**Background**
Owners of in-ground pools want the floor, walls and waterline scrubbed and the loose dirt filtered out without brushing by hand. We need a corded robotic pool cleaner that does this alone, fed from our existing poolside supply. One person puts it in, lifts it out and empties it.

**Goals**
- Clean pools up to 15 m long and 0.4 to 5 m deep, in concrete or tile.
- Travel at 11 m/min or more.
- Draw 15 m³/h through the filter.
- Hold at least 2.5 litres of leaves and sand. The owner empties it without tools and without touching the dirt.
- Sink upright, and shed its water while it is being lifted out.

**Constraints**
- Volume: 30,000 a year.
- Size: at most 500 mm long, 460 mm wide and 330 mm high.
- Mass: at most 8.5 kg, dry and without its cable.
- Supply: 29 V DC, 6 A at most; running power 145 W.
- Cable: our two-core floating cable, 7.4 mm thick and 18 m long. It must stand a pull of 200 N.
- Lifting: 300 N on whatever the owner lifts the robot by, and 40 N on whatever lifts out the collected dirt.
- Environment: chlorinated water, sand, sun, 5 to 45 °C. Electrical parts to IP68 at 5 m.
- Safety: a 12 mm test finger (IEC 61032) must not reach the pump's moving parts, even with the cleaner opened for emptying.
- Maker: a pool equipment firm with plastics and rubber moulding, toolmaking, a general machine shop and an assembly hall with test tanks. Its suppliers cover motors, electronics, castings, sheet metal, extrusions, textiles, foam, seals and fasteners.

---

**What the water, the wall and the supply ask**

The supply sets the limits. At 6 A, the pump can have 4 A, the drive 1.7 A and the electronics 0.3 A. On a wall, the only force that presses the robot on is its own jet, a few newtons, so it must weigh almost nothing in water. On land it weighs 7.5 × 9.81 = 74 N. The 300 N lifting load leaves the rest for trapped water and jerks.

**Decisions**

1. **Tracks, not four wheels.** With axles 335 mm apart, a ridge between plain wheels can lift them and leave the robot stranded. A track still pulls on whatever touches it between the axles, and it also turns the rear roller. The front wheels measure 149 mm over the track, to hold the gears. The rear ones measure 79 mm.

2. **One drive motor, steered by the jet.** A second drive of the same size would bring the peak to 7.7 A. Two half-size motors would fit the supply, but need another shaft seal and gear train. Instead, a diverter sends the pump's jet to the rear, left or right.
   - The side outlets lie 64 mm ahead of the middle. About 4 N of thrust there turns the robot with 4 × 0.064 = 0.26 N m.
   - Both tracks run at one speed, so a turn skids them lengthwise as well as sideways. If the sunk robot's 4 N is spread evenly along them, on average 0.2 m from the middle, a friction of 0.6 resists with 0.6 × 4 × 0.2 = 0.48 N m. That is more than the jet gives. Turning then relies on the brush's fins, which reach below the tracks and slip already, to carry part of the weight. This is the weak spot of the single drive, and has to be tested first. As the sum fails, each track must get its own half-size motor, with brush and rear roller driven from one side only. The second motor needs its own dry case, shaft seal and gear train, since one case with a drive shaft at each end cannot be lowered between the hull's walls; its place has to be worked out.

3. **The brush is the cross shaft.** The gearmotor gives 1.5 N m at 105 rpm.
   - Its 14-tooth pinion drives a 52-tooth ring inside the right wheel. That gives 28 rpm and, with 42 track teeth of 10.5 mm, 12.5 m/min.
   - The torque of 5.57 N m pulls with 5.57 / 0.0702 = 79 N. The sunk robot weighs about 4 N; the rest is for bending fins, cable drag and the waterline.
   - The ring also turns a 17-tooth gear on the brush, whose far end drives the left wheel. The brush tips move at about twice travel speed, so they scrub.
   - The pinion's teeth carry 1.5 / 0.014 = 107 N over 14.5 mm, about 11 MPa in acetal. If one track slips, the brush core carries 1.8 N m, under 1 MPa of shear in its PVC tube.

4. **The pump stands after the filter.** Ahead of it, the propeller would chew leaves and clog. Behind it, the flooded hull becomes the suction room, and water leaves the basket through all four walls. The price is that every seam of the shell can leak inward.
   - The propeller is 81 mm across with a 1 mm tip gap. At 2,800 rpm and 0.3 N m it takes 88 W and should lift about 13 m³/h against 8 kPa.
   - Its axis leans back 15°, toward the lid's duct.

5. **A basket that lifts out at the top.** A bag under the belly would mean turning over a wet 7.5 kg robot. The basket holds about 203 × 91 × 174 mm less its inlet, or 3 litres. Its floor swings open to drop the dirt, and a flap on the inlet keeps the dirt in when the pump stops. The ribs leave 0.056 m² of mesh free.

6. **The hull floods and the motor case stays dry.** Sealing the whole hull would make it float and need a large joint that the owner opens. The case is a barrel 100 mm across in glass-filled PBT, with O-rings squeezed 22%.
   - One lip seal guards the drive shaft, and two with grease between them guard the pump shaft.
   - The pump motor loses 110 − 88 = 22 W. An aluminium seal housing leads this into the pumped water, through a thermal pad that adds 22 × 0.0008 / (3 × 0.00117) = 5 K.

7. **Trim by foam and steel.** Two foam floats sit high in the hull. Two steel rods, 12 × 285 mm, in the rear roller add about 4.4 N net at the tail. The robot should sink upright with about 4 N.

8. **Guards inside the water path.** Vanes 3 to 4 mm apart ring the pump's inlet; at 8 mm, the tapered tip of the test finger could reach the blades. At 13 m³/h the water passes them at 1.6 m/s instead of 1.3, which costs at most 0.5 × (1.6² − 1.3²) = 0.4 of the 8 kPa, or 2 to 3% of the flow. Bars 7 to 8 mm apart cross the diverter's window, and also straighten the jet. The outlet grilles have cells 11.3 mm across.

**Making, at 30,000 a year**

- Shell, lid, handle and covers: moulded ASA, for the sun. Hull: moulded ABS, with slides for its axles, ribs and drains.
- Ducts, manifold, liner and basket: moulded PP.
- Gears, wheels, diverter, latch, straps and saddle: moulded acetal, which runs wet. Roller bushes: HDPE.
- Tracks, brush fins, skirts and inlet flap: moulded TPE. Drain flaps: EPDM, cut from sheet at the sides and pressed at the rear.
- Filter panels: PP moulded over die-cut mesh.
- Motor case and its covers: moulded PBT with 30% glass. Propeller: moulded PP with 30% glass.
- Floats: foam, in a shut mould. Thermal pad: die-cut silicone.
- Roller cores: PVC extruded and sawn. Trim rods: sawn bar.
- Seal housing: turned aluminium, hard anodised, since it needs a true seal bore and must carry heat.
- Bought: both motors, an underwater 0.5 N m servo, a bearing, seals, sockets, plugs, pins and stainless screws. The control board is a routed four-layer one.

**Cables**

The cable slides through a grommet beside the handle, so the top can be lifted. A toothed saddle on the hull takes the 200 N. From there a slack loop runs through one clip to a screwed plug on the case. The servo has its own plug. The motor leads have loops, so they are plugged in before the socket cover closes.

**Assembly and service**

1. Fit flaps, skirts and side plates to the hull.
2. Build and close the motor case, fit the propeller, and strap the unit into the hull.
3. Connect and anchor the cable.
4. Add the manifold with diverter and servo, then floats and side ducts.
5. Drop in the basket.
6. Lower the shell with lid and handle, and drive its four screws from below. Snap in the side grilles.
7. Fit brush and roller, then pinion, gears and wheels. Stretch on the tracks and snap on the side covers.

For service, the side grilles come out first, since they reach into the side ducts. The same four screws then free the whole top with the tracks still on.

**Check against the brief**

- Size: met; about 451 × 417 × 298 mm over fins, tracks, side covers and handle.
- Mass: estimated 7.5 kg; to be weighed.
- Speed: met, 12.5 m/min at the drive's rated speed.
- Pool length and depth: met for reach if the supply stands midway along the pool and within 2 m of it, which the buyer has yet to confirm; in one 15 × 7.5 m, a cable that floats out and then drops to the far bottom corner takes √(7.5² + 7.5²) + 5 = 15.6 of its 18 m. In 0.4 m of water the robot is covered. Reaching the whole floor is **missed**: the steering falls short by the sum in decision 2, until each track has its own motor.
- Filter flow: **missed**. About 8 m³/h is expected through the filter; about 5 more enters at seams and under the lid's tail. The supply has no power to spare, so 15 m³/h needs another pump and water path. Seals at the seams and the lid's tail can bring at most 8 + 5 = 13 m³/h; the rest needs a propeller and ducts with less loss, to be worked out.
- Dirt volume: met, about 3 litres, with no tools and no touching.
- Walls and waterline: **missed** once all air is out. The jet leans 27°, so 4 N of thrust presses with 3.6 N and lifts with 1.8 N. At 4 N of weight the tracks need a friction of 2.2 / 3.6 = 0.6; concrete gives that, tile may not. Once the last trapped air escapes, the weight may reach 5 to 6 N and the need 0.9 or more. The floats must grow until it weighs about 3 N with all air out, which needs only (3 − 1.8) / 3.6 = 0.33; it will then sink more slowly at first. At the waterline, every 0.1 litre that rises out adds 1 N, so how high the brush can climb must be calculated too. Getting down to 3 N takes 2 to 3 N more lift, or about 2.5 / (9.81 × 0.85) = 0.3 litres more foam. The floats' pockets have no room for it between the rear screws' chimneys and the side ducts, so its place, and the trim with it, have to be worked out.
- Sinking upright: to be tested and trimmed in a tank.
- Shedding water: to be tested. The drains open about 3,900 mm², or 0.6 × 0.0039 × 1.4 = 3.3 l/s at 100 mm of head.
- Supply: to be tested. The current limits add up to 4 + 1.7 + 0.3 = 6.0 A, with nothing to spare.
- Running power: met, by a limit in the board. At full rating the pump takes 3.8 × 29 = 110 W, the drive 1.2 × 24 = 29 W and the electronics up to 9 W, which is up to 3 W too much. In steady running the board therefore slows the pump until the robot draws 145 / 29 = 5 A, for about 1% less flow. The usual running power is to be measured.
- Lifting, 300 N: to be tested; 75 N per handle cover screw if they shared evenly. An upward pull acts 28 mm ahead of the front pair, though, and would load those two with about 260 N each if the cover's seat gave no help. The bosses must be worked out for that.
- Basket, 40 N, and cable, 200 N: to be tested.
- IP68 at 5 m, and 5 to 45 °C: to be tested; each case gets an air test.
- Chlorinated water, sand and sun: not shown. Chlorine attacks acetal, and aluminium where its anodising is damaged; sand wears bushes and seals; ABS ages in the sun. Grades and wear life have to be settled by soak, sand and weathering tests.
- Test finger: to be tested. The guards' gaps are narrower than 12 mm, but the finger's tip tapers, and the blades pass only about 1.5 mm above the inlet's vanes. These therefore stand at most 3.9 mm apart. The tip's end has a radius of 2 mm, so it stops after 2 − √(2² − 1.95²) = 1.6 mm, within the vanes' depth of 3 mm and below the blades. With the lid open, it can pass further between the diverter's bars, and the blades lie about 7 mm below that window; if it reaches them, the bars must stand closer.
- Volume: the chosen processes suit it, but mould cycles, cavities and assembly time for 30,000 a year are still to be planned.

The model below still lacks the track motors, the larger floats and the better water path. They hold up its release.

design.py (build123d, millimetres) builds the pieces and their assembly, and ends with product, the parts list, where each made piece names the folder of its shop programs. Its other words: bodies: what moves as one, the first standing still; joins: how the copies of a body hold; joints: a tree, each at 0 in the pose drawn; after: joints that move first; holds_by: the pair that keeps a setting, or hand, or load; couples: gears, screws, belts and cables; rolls: how it runs on the floor; cables: drawn only; order: each copy with the way it comes from, and how far; show: about six seconds of the product at work; comes_out: pulls right out; along: threaded on before the wire is fixed; beside: lies by the product; limbs: a latch, tab or flap that bends as part of its piece; yearly: how many are made in a year; spec: the ratings, loads, sizes and flows of such a product; drives: what moves each axis. Part 1 of 3:

FILE: design.py
"""Tracked robotic pool cleaner with one drive motor, a propeller pump and a jet diverter. It stands on its tracks; +y is forward."""

import functools
import math

from build123d import *


WALL, DRAFT, SHUT_OFF = 2.5, 0.6, 3
PILOT = {4.2: 3.3, 3.5: 2.8, 2.9: 2.3}  # thread-forming screws
CLEAR = {4.2: 4.8, 3.5: 4.1, 2.9: 3.4}
BOSS = {4.2: 8.6, 3.5: 7.2, 2.9: 6}

# Tracks and wheels. Their z runs outward from the track's inner edge, their x from the rear axle to the front one.
PITCH, FRONT_COGS, REAR_COGS, TRACK_TEETH = 10.5, 42, 21, 96  # teeth
BELT, TREAD, TOOTH = 3, 3, 4.5
TRACK_X, TRACK_WIDTH, TOOTH_LENGTH = 165, 35, 26
WHEELBASE = 335
FRONT_R, REAR_R = (cogs * PITCH / math.tau for cogs in (FRONT_COGS, REAR_COGS))
FRONT = (WHEELBASE / 2, FRONT_R + BELT / 2 + TREAD)
REAR = (-WHEELBASE / 2, REAR_R + BELT / 2 + TREAD)
SPAN = math.dist(FRONT, REAR)
RAKE = math.degrees(math.asin((FRONT_R - REAR_R) / SPAN))
# The track is moulded 1% short, and pulls with about 20 N. It is drawn at that free length, so each end lies STRETCH deep in its wheel
STRETCH = 2.5
TRACK_RUN = WHEELBASE - 2 * STRETCH
TRACK_SPAN = math.hypot(TRACK_RUN, FRONT_R - REAR_R)
TRACK_RAKE = math.degrees(math.asin((FRONT_R - REAR_R) / TRACK_SPAN))
WEB_Z, WHEEL_FACE, HUB_FOOT = 11, 33, -5.5
AXLE_D, AXLE_END, JOURNAL_D, PLAY = 20, 30.5, 20, 0.4
COVER_R, COVER_Z, COVER_FACE = (70.5, 35.5), 36, 43.5
COVER_POSTS = [(-94, 26), (-94, -26), (-84, 0), (-260, 14), (-260, -14), (-271, 0)]
COVER_CLIPS = [(-108, 1), (-288, -1)]  # place along the cover, and the way the barb points

# Gears: a ring in each front wheel meshes with the brush gear, the right one with the drive pinion too
MODULE, RING_TEETH, PINION_TEETH, BRUSH_TEETH, BACKLASH = 2, 52, 14, 17, 0.3
PINION_ANGLE, BRUSH_ANGLE = 155, -58
DEDENDUM, THICKER = 2.1, 0.4  # the small gears have shallow round roots, and take thickness from the ring's teeth

# Rollers
ROLLER_LENGTH, CORE_D, SPOKE, CORE_HUB = 302, 40, 2.2, 4.3
TRIM_D, TRIM_LENGTH, TRIM_AT = 12, 285, 10.5  # two rods in the rear roller: with the floats, the robot sinks upright with about 4 N
FINS, FIN_SWEEP, FIN_ROOT, FIN_SLIT = 12, 24, CORE_D / 2 + 1, 13.4
ROLLER_R, ROLLER_CUTS = 41.4, 12  # the floor bends each fin of roller and brush by nearly 2 as it passes
BRUSH_R, BRUSH_CUTS = 47, 16

# Hull
HULL_X, FLOOR_Z, DECK_Z, RIB_Z, CORNER_R, REAR_LEAN = 157, 14, 80, 62, 45, 0.2
HULL_KNEE, FLOOR_END = (-123.5, 45), -108  # the drain slope runs between them
HULL_NOSE = [(157, 156), (135, 169), (80, 184)]  # at z = 150
FLANGE_LINE = [(-260, 192), (-157, 192), (-141, 181), (40, 163), (122, 163), (160, 153), (260, 153)]
ARCH_R = BRUSH_R + 1  # over the front brush
FRONT_SCREW, REAR_SCREW, CHIMNEY_D = (161.4, 107, 163), (124, -96.5, 192), 17.2  # a driver 200 long reaches them on the finished robot: between hull and track, and up a chimney
SHELL_SCREWS, FLANGE_FIT = [FRONT_SCREW, REAR_SCREW], 0.1  # they draw the shell's leaning wall down onto the flange, which shuts the pump's suction room
GUIDE_Z, GUIDE_GAP, GUIDE_REACH = 7.5, 0.8, 60  # the side plates' lips beside the track's lower run
SLOT_Y, SLOT, SLOT_TOP = -54, (150, 25), 28.5  # the intake, on whose collar the basket sits
SKIRT_OFFSET, SKIRT_GAP, SKIRT_KNOBS = 32, 7, (-88, -44, 0, 44, 88)
DRAIN_X, DRAIN_PITCH, DRAIN_KNOBS, KNOB_Z = 52, 21.5, (-30, 0, 30), 40.5
PORT_Y, PORT_Z, PLATE_SCREW, SIDE_FLAP, FLAP_PINS = -18, 41, 48, (72, 44, 1.5), [(-25, 17), (25, 17)]  # side drain
FLOAT_Y, FLOAT_Z, FLOAT_X, POCKET_TOP, GUIDE_TOP, STAY_TOP = (-80, 8), (72, 212), (122, 151), 112, 70, 51

SHELL_ROWS = {
    120: [(0, -205), (65, -200), (115, -188), (150, -168), (171, -118), (179, -45), (181, 35), (181, 110), (176, 151), (160, 176), (90, 205), (0, 215)],
    190: [(0, -196), (63, -191), (108, -179), (141, -159), (159, -112), (165, -45), (167, 35), (165, 103), (159, 138), (144, 158), (82, 184), (0, 192)],
    240: [(0, -181), (60, -175), (99, -163), (128, -143), (145, -103), (151, -42), (153, 33), (152, 97), (145, 128), (129, 146), (74, 156), (0, 158)],
    275: [(0, -163), (56, -158), (90, -147), (116, -128), (133, -95), (140, -40), (143, 30), (142, 92), (134, 119), (117, 133), (68, 133), (0, 131)]}
SKIRT_LINE = [(-215, 192), (-190, 188), (-165, 179), (-134, 169), (-104, 160), (-46, 145), (13, 132), (38, 127), (60, 131), (120, 144), (150, 150.5), (172, 152), (225, 125)]
RIM_LINE = [(-215, 252), (-165, 256), (-135, 259), (-100, 260), (-35, 259.5), (12, 257.5), (60, 253.5), (106, 247), (135, 240), (165, 232), (225, 214)]
SEAT_LINE = [(-215, 250), (-165, 254.5), (-135, 256.5), (-100, 256.5), (-35, 255.5), (12, 253), (60, 249), (106, 243), (135, 238), (165, 230), (225, 212)]
NOTCH_X, NOTCH_Z, RIM_R = 64.5, 235, 3
TAIL_Y = -168
HINGE = (-162, 247.5)
HINGE_X, HINGE_PIN, HINGE_SCREWS, HINGE_PAD = 59.5, 5, [(69.5, -131), (69.5, -117)], 252

# Lid and top cover: their outline, and rows of (y, heights at x = 150, 110, 76 and on the spine's flank, the spine's half width, its edge, its crown)
LID_LINE = [(42, -163, 220), (123, -144, 62), (140, -30, 700), (144, 70, 600), (139, 149, 26), (70, 164, 120)]
TOP_ROWS = [(-185, 254, 257, 259, 260, 26, 261, 262), (-150, 256, 261, 264, 268, 26, 272, 273), (-100, 257, 264, 269, 277, 28, 286, 287.5),
            (-40, 256, 266, 273, 282, 30, 291, 293), (15, 255, 267, 275, 284, 33, 294, 296), (55, 252, 265, 275, 283.5, 38, 292, 295),
            (82, 249, 266, 277, 282, 48, 288.5, 292), (102, 246, 267, 279, 282.5, 53, 286, 288), (120, 240, 259, 268, 269.5, 53, 271.5, 273),
            (135, 229, 245, 250, 250.5, 53, 251.5, 252), (150, 215, 229, 235, 235.5, 53, 236.5, 237), (165, 200, 208, 210, 210.5, 53, 211, 211.5)]
COVER_LINE = [(142, -90), (144, -45, 250), (139, 13, 18), (100, 24, 60)]  # the same outline, seen square to the handle
TOP_WALL = (0, -1.3, -2.7)
SEAM, SEAM_GAP, GAP = [(170, 59), (62, 64, 14), (46, 106, 6)], 0.5, 0.8
BEZEL_ROWS = [(241, -135, 0, 64.5, 45.5, 6), (255, -136, 1, 62, 41.5, 14), (266, -140, 11, 52, 37, 16), (276, -143, 21, 45, 32.5, 13), (283, -144, 27, 42.5, 31, 11)]  # z, y, tilt, half sizes, corner
BLEND_ROWS = [(263, -138, 11, 73, 52, 27), (268, -139, 13, 57, 41.5, 20), (272.5, -141, 17, 48.5, 35.5, 15), (278, -143, 22.5, 43, 31, 12)]  # its foot, which runs out into the lid
GRILLE_DEPTH, GRILLE_THICK, GRILLE_EDGE, CELL, CELL_WEB = 4.5, 3, 3.4, 13.3, 2
HANDLE_TILT, HANDLE_FOOT = 31, (0, 113, 270)
HANDLE_OUT = [(120, -40), (113, 6), (94, 49), (40, 57)]
HANDLE_IN = [(90, -40), (93, 2), (84, 33), (40, 39)]
HANDLE_BACK = [(-60, -120), (4, -58), (19, -39), (31, -28), (43, -22), (107, -14)]
GRIP_SCREWS = (32, 47)
COVER_SCREWS = [(121, -31, -10.5), (103, -3, -38)]  # in the handle's plane, with the level of the shell's seat
GROMMET, GROMMET_HOLE = (-76, 6, -4), 11.5
LATCH_SCREW, LATCH_Z, LATCH_X, KEEPER = (6, 90), 274, 11, (117, 267)
SIDE_OUTLET = [(39, 19, 9), (0, 27.5, 120), (-44, 29, 9), (-49, -7, 9), (33, -35, 9)]
SIDE_CELLS = [(30, 12, 5), (0, 17, 60), (-19, 18, 5), (-20, -10, 5), (25, -24, 5)]
OUTLET_AT, OUTLET_TILT, OUTLET_DEPTH, OUTLET_LEDGE = (160.6, 64, 210.3), 15, 8, 1.6

# Motor unit. Its z is the pump's axis, which leans back
PUMP_TILT, DRIVE_OFFSET, GEARBOX_OFFSET = 15, 34, 12
CASE_X, CASE_R, CASE_BORE, CASE_BELL, CASE_LUG, CORD = (-85, 133), 50, 47, 51.6, 53.9, 3
TOWER_R, TOWER_BORE, TOWER_TOP, TOWER_LUG, TOWER_LUG_ANGLES = 42.2, 38.3, 56, 44.8, (29, 151, 209, 331)
PUMP_FACE, SHAFT_D, SHAFT_FLAT, SEAL = 48, 8, 3, (19, 7)
PUMP_FRAME, PUMP_HOLES, PUMP_PILOT = 57, 47.14, 38.1  # NEMA 23
GEARBOX_FACE, GEARBOX_EAR, NOSE_D = -10, 26, 26
IMPELLER_Z, IMPELLER_R, BLADES = 67, 40.5, 3
SHROUD_R, SHROUD_Z, MANIFOLD_Z, CHAMBER_TOP, MANIFOLD_SCREW = 41.6, 71.5, 88, 130, (38, 34)
SPOUT, SPOUT_Z, SPOUT_X = (44, 34), 108, 58
RISER_X, RISER_Y, RISER_WALL, RISER_DRAFT = 28, 4.5, 3.3, 0.5
SERVO, SERVO_OFFSET, SERVO_WELL, SERVO_SCREW, SERVO_LEAD = (30, 14.5, 30), 7.5, 12, 13.5, 24
STRAP_X, STRAP_WIDTH, STRAP_FEET = (-68.5, 102.5), 14, [(-59.5, 30), (59.5, 104)]
CRADLE_X = (-50, 80)
BOARD_R, BOARD_FLAT, BOARD_Z, BOARD_HOLES = 42.5, 22, -16, [(-35, 0), (13, 33), (13, -33)]
BOARD_PLUGS = {"supply": (15, 19), "drive": (15.5, 7.9), "pump": (-16, 20), "servo": (15.5, -14)}  # pin 1 of each
SOCKET_ANGLE, SOCKET_AT, SERVO_SOCKET_AT = 20, (29, -9), (27, 19)
CLIP_REACH, HULL_CLIP = 20, (-116, 152, 152)
CABLE_D, ANCHOR, ANCHOR_SCREW, ANCHOR_TOOTH, ANCHOR_BORE = 7.4, (-20, 166.5, 112), 9, 6.5, 6.4

# Filter basket
BASKET, BASKET_Z, BASKET_STEP, BASKET_TOP, COLLAR = (220, 108), SLOT_TOP + WALL, 194.5, 205, (202, 90)
PANEL_WIDTH, PANEL_HEIGHT, PANEL_DEPTH, PANEL_Z, MESH, MESH_BACK = {"long": 186, "short": 78}, 128, 7.4, 120, 0.4, 2.4
BAIL_Z, FLOOR_HINGE, INLET_TOP, INLET_KNOBS = 199.5, (56.5, 36), 46, (-60, -20, 20, 60)
LINER_SCREWS, LINER_PAD, DUCT_X = [(64, -28), (64, -80)], 257, 32.3
RAMP, DUCT_FRONT = [(-2, 208), (-106, 208), (-168, 232)], 15.5

SUB, KEEP = Mode.SUBTRACT, Mode.INTERSECT


def polar(r, degrees, about=(0, 0)):
    return about[0] + r * math.cos(math.radians(degrees)), about[1] + r * math.sin(math.radians(degrees))


def lean(height, draft=DRAFT):
    return abs(height) * math.tan(math.radians(draft))


def both(places):
    """Each place, and its twin on the left."""
    return [(s * p[0], *p[1:]) for p in places for s in (1, -1)]


def side(s, at=FRONT, x=TRACK_X, angle=RAKE):
    """A plane on the right (s = 1) or left (-1) whose z points outward."""
    return Plane((s * x, *at), x_dir=(0, *polar(1, angle)), z_dir=(s, 0, 0))


PINION = polar(MODULE * (RING_TEETH - PINION_TEETH) / 2, PINION_ANGLE, FRONT)
BRUSH = polar(MODULE * (RING_TEETH - BRUSH_TEETH) / 2, BRUSH_ANGLE, FRONT)
PINION_TURN, BRUSH_TURN = (a + (RAKE - a) * RING_TEETH / n for a, n in ((PINION_ANGLE, PINION_TEETH), (BRUSH_ANGLE, BRUSH_TEETH)))
BARREL = polar(DRIVE_OFFSET, PINION_ANGLE, PINION)
DRIVE_ANGLE = PINION_ANGLE - 180 - PUMP_TILT
UNIT = Pos(0, *BARREL) * Rot(PUMP_TILT, 0, 0)
HANDLE = Pos(HANDLE_FOOT) * Rot(HANDLE_TILT, 0, 0)
OUTLET = Pos(0, BEZEL_ROWS[-1][1], BEZEL_ROWS[-1][0]) * Rot(BEZEL_ROWS[-1][2], 0, 0)
SIDE_VIEW = Plane.YZ  # sketches of (y, z), extruded along x


def outlet_plane(s):
    out, up = polar(1, OUTLET_TILT)
    return Plane((s * OUTLET_AT[0], *OUTLET_AT[1:]), x_dir=(0, s, 0), z_dir=(s * out, 0.017, up))


def strokes(points, z=0):
    """The lines (two points) and arcs (three) round corners (x, y), or (x, y, radius) where they are rounded."""
    at, corners, out = [Vector(p[0], p[1], z) for p in points], [], []
    for k, p in enumerate(points):
        a, b = (at[k - 1] - at[k]).normalized(), (at[(k + 1) % len(at)] - at[k]).normalized()
        if len(p) > 2 and p[2] > 0:
            half = math.radians(a.get_angle(b)) / 2
            reach = p[2] / math.tan(half)
            corners.append((at[k] + a * reach, at[k] + (a + b).normalized() * (p[2] / math.sin(half) - p[2]), at[k] + b * reach))
        else:
            corners.append((at[k],))
    for corner, after in zip(corners, corners[1:] + corners[:1]):
        out += [corner] * (len(corner) > 1) + [(corner[-1], after[0])] * ((corner[-1] - after[0]).length > 1e-6)
    return out


def edge(stroke):
    return Edge.make_line(*stroke) if len(stroke) == 2 else Edge.make_three_point_arc(*stroke)


def outline(points, z=0):
    return Wire([edge(s) for s in strokes(points, z)])


def eased(points):
    """An open line whose inner corners are rounded as far as their sides allow."""
    out = [points[0]]
    for a, p, b in zip(points, points[1:], points[2:]):
        u, v = Vector(a) - Vector(p), Vector(b) - Vector(p)
        out.append((*p, 0.47 * min(u.length, v.length) * math.tan(math.radians(u.get_angle(v)) / 2)))
    return [*out, points[-1]]


def ruled(levels):
    """A solid through outlines, given as strokes at several heights, with flat and conical sides wherever they can be."""
    faces = [Face(Wire([edge(s) for s in level])) for level in (levels[0], levels[-1])]
    for lower, upper in zip(levels, levels[1:]):
        for a, b in zip(lower, upper):
            e, f, way = edge(a), edge(b), (a[1] - a[0]).cross(a[-1] - a[1])
            if len(a) == 2 and (a[1] - a[0]).normalized().cross((b[1] - b[0]).normalized()).length < 1e-8:
                faces.append(Face(Wire.make_polygon([*a, *b[::-1]])))
            elif len(a) == 3 and (f.arc_center - e.arc_center).cross(way.normalized()).length + abs(e.length / e.radius - f.length / f.radius) < 1e-6:
                faces.append(Face.revolve(Edge.make_line(a[0], b[0]), math.degrees(e.length / e.radius), Axis(e.arc_center, way.normalized())))
            else:
                faces.append(Face.make_surface_from_curves(e, f))
    return Solid(Shell(faces))


def inset(points, by):
    """The same corners, moved inward."""
    hand = math.copysign(1, sum(a[0] * b[1] - a[1] * b[0] for a, b in zip(points, points[1:] + points[:1])))
    out = []
    for a, p, b in zip(points[-1:] + points[:-1], points, points[1:] + points[:1]):
        u, v = (Vector(p[:2]) - Vector(a[:2])).normalized(), (Vector(b[:2]) - Vector(p[:2])).normalized()
        way = (u + v) * (hand * by / (1 + u.dot(v)))
        radius = [max(p[2] - by * math.copysign(1, hand * u.cross(v).Z), 0.2)] if len(p) > 2 and p[2] else []
        out.append((p[0] - way.Y, p[1] + way.X, *radius))
    return out


def frame(x0, x1, y0, y1, r=0):
    return [(x0, y0, r), (x1, y0, r), (x1, y1, r), (x0, y1, r)]


def oblong(w, h, r=0):
    return frame(-w / 2, w / 2, -h / 2, h / 2, r)


def mirrored(half):
    return [*half, *((-p[0], *p[1:]) for p in half[::-1] if p[0])]


class Pad(BasePartObject):
    """An outline extruded from z0 to z1, leaning in by the draft on its way."""

    def __init__(self, points, z0, z1, draft=DRAFT, mode=Mode.ADD):
        top = inset(points, lean(z1 - z0, draft))
        super().__init__(ruled([strokes(points, z0), strokes(top, z1)]) if draft else Solid.extrude(Face(outline(points, z0)), (0, 0, z1 - z0)), mode=mode)


class Turned(BasePartObject):
    """A profile of (r, z) revolved about z."""

    def __init__(self, profile, mode=Mode.ADD):
        super().__init__(Solid.revolve(Face(Plane.XZ * outline(profile)), 360, Axis.Z), mode=mode)


class Post(Turned):
    """A round boss, pin or hole of diameter d at z0, which narrows by the draft toward z1."""

    def __init__(self, d, z0, z1, draft=DRAFT, mode=Mode.ADD):
        super().__init__([(0, z0), (d / 2, z0), (d / 2 - lean(z1 - z0, draft), z1), (0, z1)], mode)


class Pilot(Turned):
    """The hole for a thread-forming screw, from its chamfered mouth at z0 to z1; past the screw's reach, given in diameters, it tapers."""

    def __init__(self, screw, z0, z1, mode=SUB, reach=3.2, taper=0.7):
        r, way, reach = PILOT[screw] / 2, math.copysign(1, z1 - z0), reach * screw
        end = [(r, z1)] if abs(z1 - z0) < reach + 1 else [(r, z0 + way * reach), (r - lean(abs(z1 - z0) - reach, taper), z1)]
        super().__init__([(0, z0 - 0.4 * way), (r + 0.4, z0 - 0.4 * way), (r + 0.4, z0), (r, z0 + 0.4 * way), *end, (0, z1)], mode)


class Knob(Turned):
    """A rubber knob on z = 0 that is pulled through a wall."""

    def __init__(self, grip, mode=Mode.ADD):
        super().__init__([(0, -1), (2, -1), (2, grip), (2.6, grip + 0.3), (2.6, grip + 1), (1.2, grip + 3.5), (0, grip + 3.5)], mode)


def ring(points, z, like=None):
    """A smooth closed curve through the points."""
    like, run = like or points, [0]
    for a, b in zip(like, like[1:] + like[:1]):
        run.append(run[-1] + math.dist(a, b))
    return Wire([Edge.make_spline([Vector(x, y, z) for x, y in points], periodic=True, parameters=run)])


def under(line, drop=0.0, smooth=True):
    """All that lies below a line of (y, z), lowered by drop."""
    top = [(y, z - drop) for y, z in line]
    profile = [*(eased(top) if smooth else top), (top[-1][0], -200), (top[0][0], -200)]
    return Solid.extrude(Face(SIDE_VIEW.offset(-260) * outline(profile)), (520, 0, 0))


# The skin
@functools.cache
def shell_body(depth=0.0):
    return Solid.make_loft([ring(inset(mirrored(half), depth * steep), z, mirrored(SHELL_ROWS[190])) for (z, half), steep in zip(SHELL_ROWS.items(), (1, 1.04, 1.1, 1.14))])


@functools.cache
def top_body(walls=0.0):
    """All that lies under the top's surface, so many walls below the outside."""
    sections, steps = [], [0, 40, 74, 100, 116]
    for y, edge, wing, foot, flank, half, crease, crown in TOP_ROWS:
        right, left = ([Vector(s * x, y, z) for x, z in ((150, edge), (110, wing), (76, foot), (half + 13, flank), (half, crease))] for s in (1, -1))
        low = [left[0], Vector(-150, y, 150), Vector(150, y, 150), right[0]]
        sections.append(Wire([Edge.make_spline(right, parameters=steps), Edge.make_spline([right[-1], Vector(0, y, crown), left[-1]], parameters=[0, 1, 2]),
                              Edge.make_spline(left[::-1], parameters=[steps[-1] - s for s in steps[::-1]]), *(Edge.make_line(a, b) for a, b in zip(low, low[1:]))]))
    return Solid.make_loft(sections).translate(Vector(TOP_WALL) * walls)


def lid_prism(depth=0.0, draft=2.0):
    """The lid's outline as a column, depth further in at the height of the rim."""
    return Pad(inset(mirrored(LID_LINE), depth - 56 * math.tan(math.radians(draft))), 200, 320, draft, Mode.PRIVATE)


def cushion(a, b, r):
    """A rectangle of half sizes a and b with bowed sides and corners of radius r."""
    x, y = a - 0.04 * b, b - 0.07 * a
    bow_a, bow_b = 7 * (b - r), 5 * (a - r)
    return [(a, 0, bow_a), (x, y, r), (0, b, bow_b), (-x, y, r), (-a, 0, bow_a), (-x, -y, r), (0, -b, bow_b), (x, -y, r)]


def collar(rows, depth=0.0):
    return Solid.make_loft([Pos(0, y, z - (depth if z == rows[0][0] else 0)) * Rot(tilt, 0, 0) * outline(inset(cushion(*size), depth)) for z, y, tilt, *size in rows])


@functools.cache
def bezel_body(depth=0.0):
    """The collar round the top outlet, whose skirt is the lid's tail; with a depth, the room in it up to the grille's seat."""
    whole = collar(BEZEL_ROWS, depth)
    return whole.split(Plane(OUTLET).offset(-GRILLE_DEPTH), Keep.BOTTOM) if depth else whole


@functools.cache
def arch_body(depth=0.0):
    """The handle with its rounded edges and its draft; with a depth, the channel in it."""
    line = eased(mirrored(HANDLE_OUT)) + eased(mirrored(HANDLE_IN))[::-1]
    return ruled([strokes(inset(line, depth + back), z) for back, z in ((3.6, -depth), (1.4, -depth - 0.9), (0.2, -depth - 3.4), (-2.6, -75))])


def honeycomb(columns, rows):
    across = CELL * math.sqrt(3) / 2
    places = [(c * across, (r + c % 2 / 2) * CELL) for c in range(-columns, columns + 1) for r in range(-rows - 1, rows + 1)]
    corner = (CELL - CELL_WEB) / math.sqrt(3)
    return [Face(outline([polar(corner, 60 * k, at) for k in range(6)])) for at in places]


def pierced(window, columns, rows):
    """The honeycomb's cells as far as they lie in a window, without the smallest."""
    cells = [cell & window for cell in honeycomb(columns, rows)]
    return [f for cell in cells if cell for f in cell.faces() if f.area > 12]


def gear_strokes(teeth, root, tip, thick, z=0, back=0.0):
    """Involute teeth of 20 degrees, thick at the pitch circle, the first on +x; back is taken off all round. Below the base circle the root is one arc."""
    pitch = MODULE * teeth / 2
    base = pitch * math.cos(math.radians(20))
    roll = lambda r: math.tan(a := math.acos(min(base / r, 1))) - a
    half = lambda r: math.degrees((thick - 2 * back) / (2 * pitch) + roll(pitch) - roll(r))
    at = lambda r, a: Vector(*polar(r, a), z)
    root, tip, step, out = root - back, tip - back, 360 / teeth, []
    radii = [max(root, base), (max(root, base) + tip) / 2, tip]
    for a in (k * step for k in range(teeth)):
        rise, fall = [at(r, a - half(r)) for r in radii], [at(r, a + half(r)) for r in radii[::-1]]
        out += [rise, (rise[-1], fall[0]), fall, (fall[-1], *[at(root, a + step / 2)] * (root < base), at(radii[0], a + step - half(radii[0])))]
    return out


def spur(teeth, z0, z1):
    r = MODULE * teeth / 2
    return ruled([gear_strokes(teeth, r - DEDENDUM, r + MODULE, (math.pi * MODULE - BACKLASH) / 2 + THICKER, z, lean(z - z0)) for z in (z0, z1)])


def flatted(d, flat, z0, z1):
    """A round with one flat, flat from its axis on +x."""
    y = math.sqrt(d * d / 4 - flat * flat)
    return Solid.extrude(Face(Wire([Edge.make_three_point_arc((flat, y, z0), (-d / 2, 0, z0), (flat, -y, z0)), Edge.make_line((flat, -y, z0), (flat, y, z0))])), (0, 0, z1 - z0))


# Running gear
def teardrop(front_r, rear_r, z, span=SPAN):
    """Two arcs about the axles and their tangents."""
    a = 90 + math.degrees(math.asin((front_r - rear_r) / span))
    nose, tail = ([Vector(*polar(r, t, (x, 0)), z) for t in turns] for r, x, turns in ((front_r, 0, (-a, 0, a)), (rear_r, -span, (a, 180, -a))))
    return [nose, (nose[-1], tail[0]), tail, (tail[-1], nose[0])]


def track_places():
    """Where each tooth stands on the pitch line, with x pointing out of the loop."""
    a, places = 90 + TRACK_RAKE, []
    nose, tail = FRONT_R * math.radians(a), REAR_R * math.radians(180 - a)
    for k in range(TRACK_TEETH // 2 + 1):
        s = k * (nose + TRACK_RUN + tail) / (TRACK_TEETH / 2)
        if s <= nose:
            turn = math.degrees(s / FRONT_R)
            at = polar(FRONT_R, turn)
        elif s <= nose + TRACK_RUN:
            turn, at = a, polar(s - nose, a + 90, polar(FRONT_R, a))
        else:
            turn = a + math.degrees((s - nose - TRACK_RUN) / REAR_R)
            at = polar(REAR_R, turn, (-TRACK_SPAN, 0))
        places.append((at, turn))
    return [Pos(*at) * Rot(0, 0, t) for at, t in places] + [Pos(at[0], -at[1]) * Rot(0, 0, -t) for at, t in places[-2:0:-1]]


def track_band(levels):
    return ruled([teardrop(FRONT_R + off, REAR_R + off, z, TRACK_SPAN) for off, z in levels])


def make_track():
    half, shoulder = BELT / 2, TRACK_WIDTH - 6
    rib = lambda top, z: strokes([(0.5, lean(z) - 3.4), (top, lean(z) - 3.4 + 0.45 * (top - 0.5)), (top, 3.4 - lean(z) - 0.45 * (top - 0.5)), (0.5, 3.4 - lean(z))], z)
    tread = ruled([rib(half + TREAD, 0), rib(half + TREAD - lean(shoulder), shoulder), rib(half + 0.3, TRACK_WIDTH - 0.5)])
    tooth = [(-0.5, 2.6), (-half - TOOTH, 1.6), (-half - TOOTH, -1.6), (-0.5, -2.6)]
    with BuildPart() as track:
        add(track_band([(half + 0.15, 0), (half + 0.15 - lean(TRACK_WIDTH), TRACK_WIDTH)]))
        add(track_band([(-half + lean(TOOTH_LENGTH), 0), (-half, TOOTH_LENGTH), (-half + 0.1, TRACK_WIDTH)]), mode=SUB)
        with Locations(*track_places()):
            Pad(tooth, TOOTH_LENGTH, 0)
        with Locations(*track_places()[::2]):
            add(tread)
    return track.part


def toothed_rim(pitch_r, cogs):
    """The rim of a wheel: cogs for the track's teeth, and a smooth band that keeps the track from running off."""
    top, step = pitch_r - BELT / 2 - 0.05, TOOTH_LENGTH + 0.8
    root, tip = top - TOOTH - 0.4, top * math.pi / cogs - 3
    flank = min(root * math.pi / cogs - 2.1, 2.3)
    with BuildPart() as rim:
        Turned([(root - 2.2, 0), (root - lean(step), 0), (root, step), (top, step), (top, step + WALL), (top - 0.1, WHEEL_FACE), (top - 2.2, WHEEL_FACE), (top - 2.3, step + WALL),
                (root - 2.2, step + WALL), (root - 2.45, WEB_Z + WALL), (root - 2.45, WEB_Z)])
        with PolarLocations(0, cogs, start_angle=180 + 180 / cogs):
            Pad([(root - 1, -flank), (top - 0.3, -tip), (top - 0.3, tip), (root - 1, flank)], step, 0)
    return rim.part, root - 1.5


def make_front_wheel():
    rim, inside = toothed_rim(FRONT_R, FRONT_COGS)
    ring_r, bore, web_top = MODULE * RING_TEETH / 2, (AXLE_D + PLAY) / 2, WEB_Z + WALL
    gaps = [gear_strokes(RING_TEETH, ring_r - 0.7 * MODULE, ring_r + 1.25 * MODULE, (math.pi * MODULE + BACKLASH) / 2 + THICKER, z, -lean(z - WEB_Z)) for z in (HUB_FOOT + 0.5, WEB_Z)]
    with BuildPart() as ring_gear:
        Post(2 * ring_r + 10.4, WEB_Z, HUB_FOOT + 0.5)
        add(ruled(gaps), mode=SUB)
    with BuildPart() as wheel:
        Turned([(0, HUB_FOOT), (12.8, HUB_FOOT), (13, WEB_Z), (inside, WEB_Z), (inside, web_top), (13, web_top), (12.6, AXLE_END - 0.5), (0, AXLE_END - 0.5)])
        with PolarLocations(0, 4, start_angle=45):
            Pad([(23, -6, 4), (41, -24, 5), (51, 0, 44), (41, 24, 5), (23, 6, 4)], WEB_Z - 1, web_top + 1, 0, SUB)
        with PolarLocations(0, 4):
            Pad(frame(12, inside, -0.9, 0.9), web_top, web_top + 8)
        Turned([(0, HUB_FOOT), (bore + 0.6, HUB_FOOT), (bore, HUB_FOOT + 0.6), (bore - lean(AXLE_END - HUB_FOOT), AXLE_END), (0, AXLE_END)], SUB)
        add([rim, ring_gear.part])
    return wheel.part


def make_hub_disc():
    with BuildPart() as disc:
        Turned([(CLEAR[4.2] / 2, 0), (22, 0), (22, 1.5), (21, WALL), (CLEAR[4.2] / 2, WALL)])
        Turned([(5.2, 0), (7.1, 0), (7.1, -2), (6.7, -WALL), (5.2, -WALL)])
    return disc.part


ROLLER_END = ROLLER_LENGTH / 2 - TRACK_X


def journal():
    """The stub of a gear or wheel that runs in a bush, with four dogs that enter the roller's core."""
    r, gap = JOURNAL_D / 2, SPOKE / 2 + 0.1
    with BuildPart() as stub:
        Turned([(6.6, ROLLER_END), (r - 0.2, ROLLER_END), (r - 0.3, ROLLER_END - 7.5), (r - 0.8, ROLLER_END - 8), (6.7, ROLLER_END - 8)])
        with PolarLocations(0, 4):
            Pad(frame(0, 12, -gap, gap), ROLLER_END, ROLLER_END - 9, -DRAFT, SUB)
        Turned([(CLEAR[4.2] / 2, ROLLER_END), (r - 0.1, ROLLER_END), (r, HUB_FOOT), (r, HUB_FOOT + WALL), (r - 2.6, HUB_FOOT + WALL), (r - 2.7, ROLLER_END + 3), (CLEAR[4.2] / 2, ROLLER_END + 3)])
    return stub.part


def make_rear_wheel():
    rim, inside = toothed_rim(REAR_R, REAR_COGS)
    web_top = WEB_Z + WALL
    with BuildPart() as wheel:
        add(rim)
        Turned([(9, HUB_FOOT), (12.8, HUB_FOOT), (13, WEB_Z), (inside, WEB_Z), (inside, web_top), (10.4, web_top), (10.2, HUB_FOOT + WALL), (9, HUB_FOOT + WALL)])
        add(journal())
        with PolarLocations(19.5, 6):
            Post(6, WEB_Z - 1, web_top + 1, 0, SUB)
    return wheel.part


def make_brush_gear():
    with BuildPart() as gear:
        add(spur(BRUSH_TEETH, HUB_FOOT, 7))
        Post(24, HUB_FOOT + WALL, 8, -1.5, SUB)
        Post(JOURNAL_D - 2, HUB_FOOT, 0, 0, SUB)
        add(journal())
    return gear.part


PINION_Z, PINION_SEAT, PINION_FACE, PINION_TOP, PINION_HUB, PINION_RECESS = -4.5, 3.5, 6, 10, -7.3, 17.6
CROSS_PIN, CROSS_PIN_Z = (3, 18), -5.6


def make_drive_pinion():
    """The shaft's cross pin lies captive in its slot. At 1.5 N m the roots of its teeth bear about 11 MPa."""
    with BuildPart() as pinion:
        add(spur(PINION_TEETH, PINION_TOP, PINION_Z))
        Post(22.6, PINION_Z, PINION_HUB)
        Post(PINION_RECESS, PINION_TOP, PINION_FACE, 2, SUB)
        Turned([(6.4, PINION_HUB), (PINION_RECESS / 2, PINION_HUB), (PINION_RECESS / 2 - 0.15, PINION_SEAT), (6.55, PINION_SEAT)], SUB)
        Pad(oblong(20, 7.4), PINION_SEAT, PINION_HUB)
        Pad(oblong(CROSS_PIN[1] + 0.5, CROSS_PIN[0] + 0.25), PINION_HUB, PINION_SEAT, mode=SUB)
        Post(SHAFT_D + 0.3, PINION_HUB, PINION_SEAT, mode=SUB)
        Post(SHAFT_D + 1.2, PINION_HUB, PINION_HUB + 0.5, 45, SUB)
        Post(4.4, PINION_SEAT, PINION_FACE, 0, SUB)
    return pinion.part


BUSH_D, BUSH_KEY = 25, frame(10, 14, -2, 2)


def make_bush():
    r, bore = BUSH_D / 2 - 0.12, (JOURNAL_D + PLAY) / 2
    with BuildPart() as bush:
        Turned([(bore, -5.5), (r - 0.5, -5.5), (r, -5), (r + 0.06, 0), (15, 0), (15, 2), (bore + 0.5, 2), (bore + 0.08, 1.5)])
        Pad(frame(11.5, 14, -2, 2), 0, -3, 0)
    return bush.part


def make_roller_core():
    r = CORE_D / 2
    with BuildPart() as core:
        with BuildSketch():
            Circle(r)
            Circle(r - SPOKE, mode=SUB)
            Circle(CORE_HUB)
            with PolarLocations(TRIM_AT + TRIM_D / 2 + 0.2, 4, start_angle=45):
                Rectangle(2, 3, align=(Align.MIN, Align.CENTER))
            with PolarLocations(r / 2, 4):
                Rectangle(r - 2, SPOKE)
            with PolarLocations(r, 4):
                Rectangle(2.4, 3, mode=SUB)
            Circle(PILOT[4.2] / 2, mode=SUB)
        extrude(amount=ROLLER_LENGTH / 2, both=True)
    return core.part


def make_trim_rod():
    with BuildPart() as bar:
        Cylinder(TRIM_D / 2, TRIM_LENGTH)
    return bar.part


def fin_line(tip_r):
    """The foot and the tip of the first fin."""
    return Vector(FIN_ROOT, 0), Vector(polar(tip_r - 0.4, FIN_SWEEP))


ROLLER_FIN_TURN, BRUSH_FIN_TURN = ((180 / FINS - 90 - FIN_SWEEP - turn) % (360 / FINS) for turn in (RAKE, BRUSH_TURN))  # two fins straddle the lowest point


def sleeve(tip_r, cuts, turn):
    """A soft tube, keyed in the core's grooves, with swept fins that are slit into short flaps."""
    r, half = CORE_D / 2, ROLLER_LENGTH / 2 - 0.5
    foot, tip = fin_line(tip_r)
    across = Vector(foot.Y - tip.Y, tip.X - foot.X).normalized()
    back = foot + across * 1.1
    fin = [(p.X, p.Y) for p in (foot - across * 1.1, tip - across * 0.6, tip + across * 0.6, back + (tip + across * 0.6 - back).normalized() * 6.2)] + [polar(r + 1.6, 14)]
    step = 2 * half / cuts
    with BuildPart() as blade:
        Pad(fin, -half, half, 0)
        with Locations(*[(0, 0, (k + 0.75) * step - half) for k in range(cuts)]):
            Turned(frame(tip_r - FIN_SLIT, tip_r + 1, -0.5, 0.5), SUB)
    with BuildPart() as tube:
        with BuildSketch():
            Circle(r + 2)
            Circle(0.98 * r, mode=SUB)  # stretched onto the core
            with PolarLocations(r, 4):
                Rectangle(2.2, 2.8)
        extrude(amount=half, both=True)
        with PolarLocations(0, FINS // 2, start_angle=turn):
            add([blade.part, blade.part.mirror(Plane.XY).rotate(Axis.Z, 360 / FINS)])
    return tube.part


def make_roller_sleeve():
    return sleeve(ROLLER_R, ROLLER_CUTS, ROLLER_FIN_TURN)


def make_brush_sleeve():
    return sleeve(BRUSH_R, BRUSH_CUTS, BRUSH_FIN_TURN)


COVER_ROWS = [(0, COVER_Z), (0.2, 39.2), (1.2, 40.5), (2.6, 40.5), (3.1, 39.8), (3.7, 39.8), (4.3, 41), (6.5, 42), (12, 42.9), (24, COVER_FACE)]  # how far in from the edge, and how high: a bead, a groove and the domed face
CATCH_Z = 153.7 - TRACK_X


def cover_dish(rows):
    return ruled([teardrop(COVER_R[0] - back, COVER_R[1] - back, z) for back, z in rows])


def make_side_cover():
    inside, foot = COVER_FACE - 2.4, HULL_X - TRACK_X
    with BuildPart() as cover:
        add(cover_dish(COVER_ROWS))
        add(cover_dish([(2.2, COVER_Z), (2.4, 37.6), (4.6, 37.9), (7, 39.6), (12, 40.5), (24, inside)]), mode=SUB)
        Turned([(23.4, inside + 0.5), (24.8, inside + 0.5), (24.7, inside - 3), (23.5, inside - 3)])  # ribs, posts and clips
        with PolarLocations(0, 8, start_angle=22.5):
            Pad(frame(24, 58, -0.7, 0.7), inside, inside - 3, 0)
        for s in (1, -1):
            Pad([(-60, s * 13), (-310, s * 6), (-310, s * 7.4), (-60, s * 14.4)], inside, inside - 3, 0)
        with Locations(*COVER_POSTS):
            Post(9 + 2 * lean(inside - foot), inside + 0.3, foot)
            Post(6, foot, inside, DRAFT, SUB)
        for x, way in COVER_CLIPS:
            with Locations(Pos(x, 0) * Rot(0, 0, 90 - 90 * way)):
                Pad(frame(-3, 0.5, -6.5, 6.5), inside + 0.3, CATCH_Z - 4)
                Pad(frame(-1, 1.2, -6, 6), inside + 0.3, COVER_Z - 0.5)
                with Locations(Plane.XZ):
                    Pad([(-0.5, CATCH_Z), (0.9, CATCH_Z), (0.9, CATCH_Z - 0.8), (-0.5, CATCH_Z - 4)], -5.5, 5.5, 0)
    return cover.part


# Hull
def rear_wall(z):
    return HULL_KNEE[0] - REAR_LEAN * (z - HULL_KNEE[1])


def cheek(z):
    """The inner face of the plates that carry the axles."""
    return HULL_X - 2.4 - lean(z - FLOOR_Z, 0.55)


def slope(z, out=0.0):
    """Where the drain slope lies at that height, out further outside."""
    run = (HULL_KNEE[0] - FLOOR_END) / (HULL_KNEE[1] - FLOOR_Z)
    return FLOOR_END + run * (z - FLOOR_Z) - out * math.hypot(1, run)


def hull_plan(z, wall):
    """The tub's outline at a height: outside, or inside its wall."""
    x, forward = (HULL_X - 3.5 + lean(z - FLOOR_Z, 0.55) if wall else HULL_X), (z - 150) * 0.017 - wall
    half = [(x, rear_wall(z) + 0.85 * wall, CORNER_R - wall), *((min(a, x), b + forward) for a, b in HULL_NOSE)]
    return strokes(mirrored(half), z)


@functools.cache
def tub(wall=0.0):
    """The tub, with the arch over the brush and the drain slope; with a wall, the room in it."""
    r = ARCH_R + wall
    with BuildPart() as body:
        add(ruled([hull_plan(z, wall) for z in (FLOOR_Z + wall, 200)]))
        with Locations(SIDE_VIEW):
            Pad([(BRUSH[0] - r - 1.5, 0), (BRUSH[0] - r + 1.5, BRUSH[1] + r, r), (260, BRUSH[1] + r + 2), (260, 0)], -200, 200, 0, SUB)
            Pad([(slope(0, -wall), 0), (slope(70, -wall), 70), (-200, 70), (-200, 0)], -200, 200, 0, SUB)
    return body.part


def rib_band(z, round_sides=True):
    """The upright ribs of the rear, and those round the sides, cut at one height."""
    centre = (HULL_X - CORNER_R, rear_wall(z) + CORNER_R)
    side_run = lambda t, out: (HULL_X + out, 38 + (centre[1] - 38) * t)
    corner = lambda t, out: polar(CORNER_R + out, -90 * t, centre)
    rear_run = lambda t, out: (centre[0] * (1 - t), rear_wall(z) - out)
    half, runs = [], [(side_run, 17, 1.8, 0.14), (corner, 9, 1.6, 0.24)] * round_sides + [(rear_run, 15, 2, 0.14)]
    for path, count, high, flank in runs:
        half += [path((k + t) / count, out) for k in range(count) for t, out in ((0.37 - flank, 0.2), (0.37, high), (0.63, high), (0.63 + flank, 0.2))]
    inner = [(HULL_X - 1, half[0][1] + 0.5), (HULL_X - 1, rear_wall(z) + 1, CORNER_R - 1)] if round_sides else [(half[0][0] + 1, rear_wall(z) + 1)]
    return strokes([*mirrored(half), *mirrored(inner)[::-1]], z)


def below_flange(up=0.0):
    return under(FLANGE_LINE, -up, smooth=False)


def side_wall_features(s):
    """What the side slide forms on the wall, in the track's frame: what stands out, and what is cut."""
    foot, place = HULL_X - TRACK_X, side(s).location
    with BuildPart() as out:
        with Locations(place):
            Turned([(7.5, foot), (19.5, foot), (18.5, foot + 1.2), (13, foot + 1.4), (13, HUB_FOOT - 0.4), (AXLE_D / 2, HUB_FOOT - 0.4), (AXLE_D / 2 - lean(AXLE_END - HUB_FOOT), AXLE_END - 0.5), (9.1, AXLE_END), (7.3, AXLE_END), (7, foot)])
            Post(BOSS[4.2] + 0.4, foot, AXLE_END)
            Pilot(4.2, AXLE_END, foot + 2)
            with Locations(*COVER_POSTS):
                Turned([(4.48, foot - 2.3), (6.8, foot - 2.3), (6.6, foot + 16), (5.1, foot + 16), (4.48 + lean(15.5), foot + 15.5)])
            Pad([(-254, 27), (-312, 21), (-312, -21), (-254, -27), (-254, -25), (-310, -19.2), (-310, 19.2), (-254, 25)], foot - 2.3, foot + 6)
        with Locations(*[side(s, (PORT_Y + d, PORT_Z), HULL_X, 0) for d in (PLATE_SCREW, -PLATE_SCREW)]):
            Post(BOSS[3.5] + 0.3, 0, 11)
            Pilot(3.5, 11, -0.5)
        with Locations(*[side(s, (PORT_Y + y, PORT_Z + z), HULL_X, 0) for y, z in FLAP_PINS]):
            Turned([(0, 0), (1.95, 0), (1.9, 3), (1.4, 4), (0, 4)])
        with Locations(place * Rot(0, 0, s * RAKE)):  # keeps the track's upper run from wandering in
            Pad(frame(-250, -80, s * (FRONT_R - 1.2), s * (FRONT_R + 1.2)), foot, -0.8)
        with Locations(*[side(s, (FRONT_SCREW[1] + d, FRONT_SCREW[2]), HULL_X, 0) for d in (6.5, -6.5)]):  # gussets beside the shell's front screw
            add(ruled([strokes(frame(-t, t, -s * deep, s), z) for t, deep, z in ((1, 12, -0.5), (0.85, 1, 9))]))
    with BuildPart() as cut:
        with Locations(*[side(s, at, HULL_X, 90) for at in (BRUSH, REAR)]):
            Post(BUSH_D + 0.2, -4.5, 1, 0)
            Pad(inset(BUSH_KEY, -0.15), -4.5, 1, 0)
        for x, way in COVER_CLIPS:
            with Locations(place * Pos(x, 0) * Rot(0, 0, 90 - 90 * way)):
                Pad(frame(-4, 0.15, -6.5, 6.5), foot - 4.5, foot + 1, 0)
        with Locations(*[side(s, (PORT_Y + 15 * k - 22.5, PORT_Z - 7), HULL_X, 0) for k in range(4)]):
            Pad(oblong(12, 22, 2), -4.5, 1, 0)
        if s > 0:
            with Locations(side(s, PINION, HULL_X)):
                Post(NOSE_D + 0.5, -4.5, 1, 0)
    return out.part, cut.part


def drain_openings():
    """The barred openings in the slope and the holes for the flaps' knobs, as the rear slide forms them."""
    with BuildPart() as cut:
        with Locations(*[Plane.XZ * Pos(x, 0) for x in (DRAIN_X, -DRAIN_X)]):
            with GridLocations(DRAIN_PITCH, 0, 4, 1):
                Pad(frame(-8.25, 8.25, 19, 33, 2), -slope(19) - 5, 130, 0)
            with Locations(*[(x, KNOB_Z) for x in DRAIN_KNOBS]):
                Post(4.2, -slope(KNOB_Z) - 6, 130, 0)
    return cut.part


def intake(z0, z1):
    return Pos(0, SLOT_Y) * Pad(oblong(*SLOT, 3), z0, z1, -1, Mode.PRIVATE)


def make_hull():
    flange = (shell_body(WALL + FLANGE_FIT) & below_flange(WALL)) - below_flange()
    with BuildPart() as plates:
        with BuildSketch(SIDE_VIEW.offset(150)):
            with Locations(FRONT):
                Circle(60)
            with Locations(BRUSH):
                Circle(25)
            add(Face(outline([(-70, FLOOR_Z), (-70, DECK_Z), (-136, DECK_Z), (-189, 62, 20), (-189, 17, 20), (-120, FLOOR_Z)])))
        extrude(amount=HULL_X - 150)
        with Locations(Plane.XZ):
            Pad([(140, FLOOR_Z), (cheek(FLOOR_Z), FLOOR_Z), (cheek(140), 140), (140, 140)], -260, 260, 0, SUB)
        Pad(frame(112, HULL_X, rear_wall(DECK_Z) - 0.2, -75), DECK_Z - WALL, DECK_Z, 0)
    with BuildPart() as hull:
        add([tub(), plates.part, plates.part.mirror(Plane.YZ), ruled([rib_band(z) for z in (DECK_Z, 200)]), ruled([rib_band(z, False) for z in (RIB_Z, DECK_Z)])])
        add(below_flange(), mode=KEEP)
        add(flange)
        add(tub(WALL), mode=SUB)
        for s in (1, -1):  # axles, sockets and drains
            relief = lambda z: strokes([(s * x, rear_wall(z) + CORNER_R - y) for x, y in ((HULL_X + 0.5, 1), (HULL_X - 2.1, 12.5), (HULL_X + 0.5, 17.5))], z)
            add(ruled([relief(FLOOR_Z + 3), relief(DECK_Z - 3)]), mode=SUB)  # thins the wall where the plate leaves the tub
            out, cut = side_wall_features(s)
            add(out)
            add(cut, mode=SUB)
        add(drain_openings(), mode=SUB)
        add(hull_fittings())
        add(hull_holes(), mode=SUB)
    return hull.part


def hull_fittings():
    inside = FLOOR_Z + WALL
    with BuildPart() as fittings:
        for x in CRADLE_X:
            Pad(frame(x - 1.8, x + 1.8, BARREL[0] - 46, BRUSH[0] - 38), inside - 0.5, BARREL[1] - 20)
        with Locations(side(1, BARREL, 0)):
            Post(2 * CASE_R, -150, 150, 0, SUB)
        for dy, z in STRAP_FEET:
            with Locations(*[(x + STRAP_WIDTH / 2, BARREL[0] + dy) for x in STRAP_X]):
                Post(BOSS[4.2], z, inside - 0.5 if dy < 0 else 80, -DRAFT)
        with Locations(HULL_CLIP[:2]):
            Post(BOSS[3.5], HULL_CLIP[2], 70, -DRAFT)
        with Locations(ANCHOR):  # the bed of the cable's saddle
            with GridLocations(0, 2 * ANCHOR_SCREW, 1, 2):
                Post(BOSS[3.5], 0, -35, -DRAFT)
                Pad(oblong(2 * ANCHOR_TOOTH, 1.5), 0, -35, -DRAFT)
            for x in (ANCHOR_TOOTH, -ANCHOR_TOOTH):
                Pad(frame(x - 0.8, x + 0.8, -ANCHOR_SCREW - 2, 20), 0, -35, -DRAFT)
            with Locations(SIDE_VIEW):
                Post(ANCHOR_BORE, -10, 10, 0, SUB)
        with Locations(*both([REAR_SCREW[:2]])):
            Post(CHIMNEY_D + 4.4, inside - 0.5, REAR_SCREW[2] + WALL)
        with Locations((0, SLOT_Y)):
            Pad(oblong(SLOT[0] + 5, SLOT[1] + 5, 5), inside - 0.5, SLOT_TOP, 1)
            with GridLocations(BASKET[0] - 24, BASKET[1] - 30, 2, 2):  # they only keep the basket from rocking
                Post(11, inside - 0.5, SLOT_TOP - 0.2, 1)
                Post(7, SLOT_TOP, inside, 1, SUB)
        for s in (1, -1):
            for y, way in zip(FLOAT_Y, (1, -1)):  # the float's pocket
                x0, x1 = FLOAT_X[0] + 0.6, FLOAT_X[1] - 0.6
                pocket = [(x0 - 3.4, -3.4), (HULL_X + 1, -3.4), (HULL_X + 1, 10), (x1, 10), (x1, 6.6), (HULL_X - 2, 6.6), (HULL_X - 2, 0), (x0, 0), (x0, 10), (x0 - 3.4, 10)]
                Pad([(s * a, y + way * (b + 0.6)) for a, b in pocket], inside - 0.5, POCKET_TOP)
                Pad(frame(s * 136, s * HULL_X, y + way * 17, y + way * 19.6), inside - 0.5, FLOAT_Z[0])
            w, d = BASKET[0] / 2 + 0.15, BASKET[1] / 2 + 0.15  # the basket's guides
            for x0, x1, y0, y1 in ((w, w + 18, -47.3, -44.5), (96.8, 99.6, -d - 25, -d), (96.8, 99.6, d, d + 18)):
                Pad(frame(s * x0, s * x1, SLOT_Y + y0, SLOT_Y + y1), inside - 0.5, GUIDE_TOP)
            x = s * (DRAIN_X - DRAIN_PITCH)
            for way in (1, -1):  # ribs that hold the basket's long walls in against the suction
                add(ruled([strokes(frame(x - t, x + t, SLOT_Y + way * (d + back), SLOT_Y + way * (d + reach)), z)
                           for t, back, reach, z in ((1.3, 0, 20, inside - 0.5), (1, 0.3, 15, STAY_TOP - 6), (0.9, 3.5, 14, STAY_TOP))]))
        add(tub(1.2), mode=KEEP)
        with Locations(*both([(NOTCH_X + 6.2, HINGE[0], 0)])):
            Pad(frame(-2, 2, -4.5, 4.5), FLANGE_LINE[0][1] + 1, HINGE[1] - HINGE_PIN / 2 - 0.2)
            Pad(frame(-5, 5, -1.4, 1.4), FLANGE_LINE[0][1] + 1, NOTCH_Z - 8)
    return fittings.part

def hull_holes():
    with BuildPart() as holes:
        add(intake(FLOOR_Z - 1, SLOT_TOP + 1))
        with Locations(*[(x, SLOT_Y + d) for x in SKIRT_KNOBS for d in (SKIRT_OFFSET, -SKIRT_OFFSET)]):
            Post(4.2, FLOOR_Z - 1, FLOOR_Z + 4, 0)
        for dy, z in STRAP_FEET:
            with Locations(*[(x + STRAP_WIDTH / 2, BARREL[0] + dy) for x in STRAP_X]):
                Pilot(4.2, z, z - 13.8, Mode.ADD)
        with Locations(HULL_CLIP[:2]):
            Pilot(3.5, HULL_CLIP[2], HULL_CLIP[2] - 30, Mode.ADD)
            Post(4, 70, HULL_CLIP[2] - 33, DRAFT)
        for way, deep in ((-1, 21), (1, 14)):
            with Locations(Pos(ANCHOR) * Pos(0, way * ANCHOR_SCREW)):
                Pilot(3.5, 0, -deep, Mode.ADD)
        with Locations(*both(SHELL_SCREWS)):
            Post(CLEAR[4.2] + 0.6, -1, WALL + 1, 0)
        with Locations(*both([REAR_SCREW[:2]])):
            Post(CHIMNEY_D, FLOOR_Z - 1, REAR_SCREW[2])
            with Locations((0, 5.5)):  # lets the air out
                Post(1.5, REAR_SCREW[2] - 1, REAR_SCREW[2] + WALL + 1, 0)
    return holes.part


def make_side_plate():
    """It covers the side drain, and its two lips keep the track's lower run from wandering in."""
    lip, low = TRACK_X - GUIDE_GAP - HULL_X, GUIDE_Z - PORT_Z
    with BuildPart() as plate:
        Pad(oblong(80, 52, 3), 0, 13.5, 1)
        Pad(frame(-37.7, 37.7, -30, 23.7, 1.5), 0, 11, 1, SUB)
        Pad(frame(-38.5, 38.5, 10.5, 12.3), 11.5, 0.85 * SIDE_FLAP[2])
        for s in (1, -1):
            Pad([(s * 39, -8), (s * (PLATE_SCREW + 5.5), -5, 4), (s * (PLATE_SCREW + 5.5), 5, 4), (s * 39, 8)], 11, 13.5, 0)
            Pad([(s * 39, -12), (s * GUIDE_REACH, low + 9, 3), (s * (GUIDE_REACH - 4), low, 3), (s * 43, low, 2), (s * 39, low + 7.5)], lip - WALL, lip, 0)
        with GridLocations(2 * PLATE_SCREW, 0, 2, 1):
            Post(CLEAR[3.5], 10, 14, 0, SUB)
    return plate.part


def make_side_flap():
    with BuildPart() as flap:
        with BuildSketch():
            RectangleRounded(*SIDE_FLAP[:2], 3)
            with Locations(*FLAP_PINS):
                Circle(2, mode=SUB)
        extrude(amount=SIDE_FLAP[2])
    return flap.part


def make_drain_flap():
    """Its z points forward, the way its knobs go through the slope; its y points down."""
    low, high = 15.5, KNOB_Z + 4
    with BuildPart() as flap:
        with Locations(SIDE_VIEW):
            Pad([(-low, slope(low)), (-high, slope(high)), (-high, slope(high, 1.8)), (-low, slope(low, 1.4))], -44, 44, 0)
        with Locations(*[(x, -KNOB_Z, slope(KNOB_Z, 0.4)) for x in DRAIN_KNOBS]):
            Knob(4.4)
    return flap.part


def make_intake_skirt():
    """Its lip speeds the water up along the floor, and lets twigs and pebbles pass under it."""
    drop = FLOOR_Z - SKIRT_GAP
    with BuildPart() as skirt:
        Pad([(-104, -7), (104, -7), (120, 9), (111, 18), (98, 5), (-98, 5), (-111, 18), (-120, 9)], 0, -2, 0)
        Pad([(-104, -7), (104, -7), (120, 9), (119.15, 9.85), (103.5, -5.8), (-103.5, -5.8), (-119.15, 9.85), (-120, 9)], -2, -drop, 1.5)
        with Locations((0, -6)), GridLocations(26, 0, 9, 1):
            Pad(oblong(1.2, 6), -3, -drop - 1, -DRAFT, SUB)
        with Locations(*[(x, 0) for x in SKIRT_KNOBS]):
            Knob(WALL)
    return skirt.part


def make_float():
    with BuildPart() as block:
        Pad(frame(*FLOAT_X, *FLOAT_Y, 3), *FLOAT_Z, 1)
    return block.part


# Shell, top cover and lid
def below_seat(drop=0.0):
    return under(SEAT_LINE, drop, smooth=False)


def handle_places(places):
    return [HANDLE * Pos(*p) for p in both(places)]


def outlet_outline(points, s):
    return [(s * p[0], *p[1:]) for p in points]


def outlet_window(s):
    """The window and the rebate for a side grille."""
    rim = outlet_outline(SIDE_OUTLET, s)
    with BuildPart() as window:
        with Locations(outlet_plane(s)):
            Pad(inset(rim, OUTLET_LEDGE), -0.8, -5, OUTLET_TILT + 2)
            Pad(inset(rim, -0.25), -0.8, 3, -OUTLET_TILT - 2)
    return window.part


def shell_opening():
    """The opening that the ledge leaves, with four tabs for the top cover's screws."""
    half = [(62, -154), (100, -136, 30), (124, -94, 60), (134, -10, 200), (135, 78), (113, 80, 3), (113, 102, 3), (132, 104), (129, 118), (93, 118, 3), (88, 139, 4)]
    return Pad(mirrored(half), 225, 275, 0, Mode.PRIVATE)


TOWER_DRAFT, GUSSET_LINE = 2.5, [(110, 240), (119, 233), (190, 175)]


def tower_hollows(back=0.0):
    """They core out the towers that reach down to the chimneys."""
    return [Pos(p) * Post(9.6 + 2 * back, 68, 20.5, TOWER_DRAFT, Mode.PRIVATE) for p in both([REAR_SCREW])]


def handle_gussets():
    """Two ribs beside each front screw of the top cover lead the handle's pull into the shell's wall."""
    with BuildPart() as ribs:
        with Locations(*both([(COVER_SCREWS[1][0] + d, 0) for d in (5.7, -5.7)])):
            Pad(frame(-0.55, 0.55, GUSSET_LINE[1][0], 185), 180, 242, -0.5)
        add(under(GUSSET_LINE, smooth=False), mode=SUB)
    return ribs.part
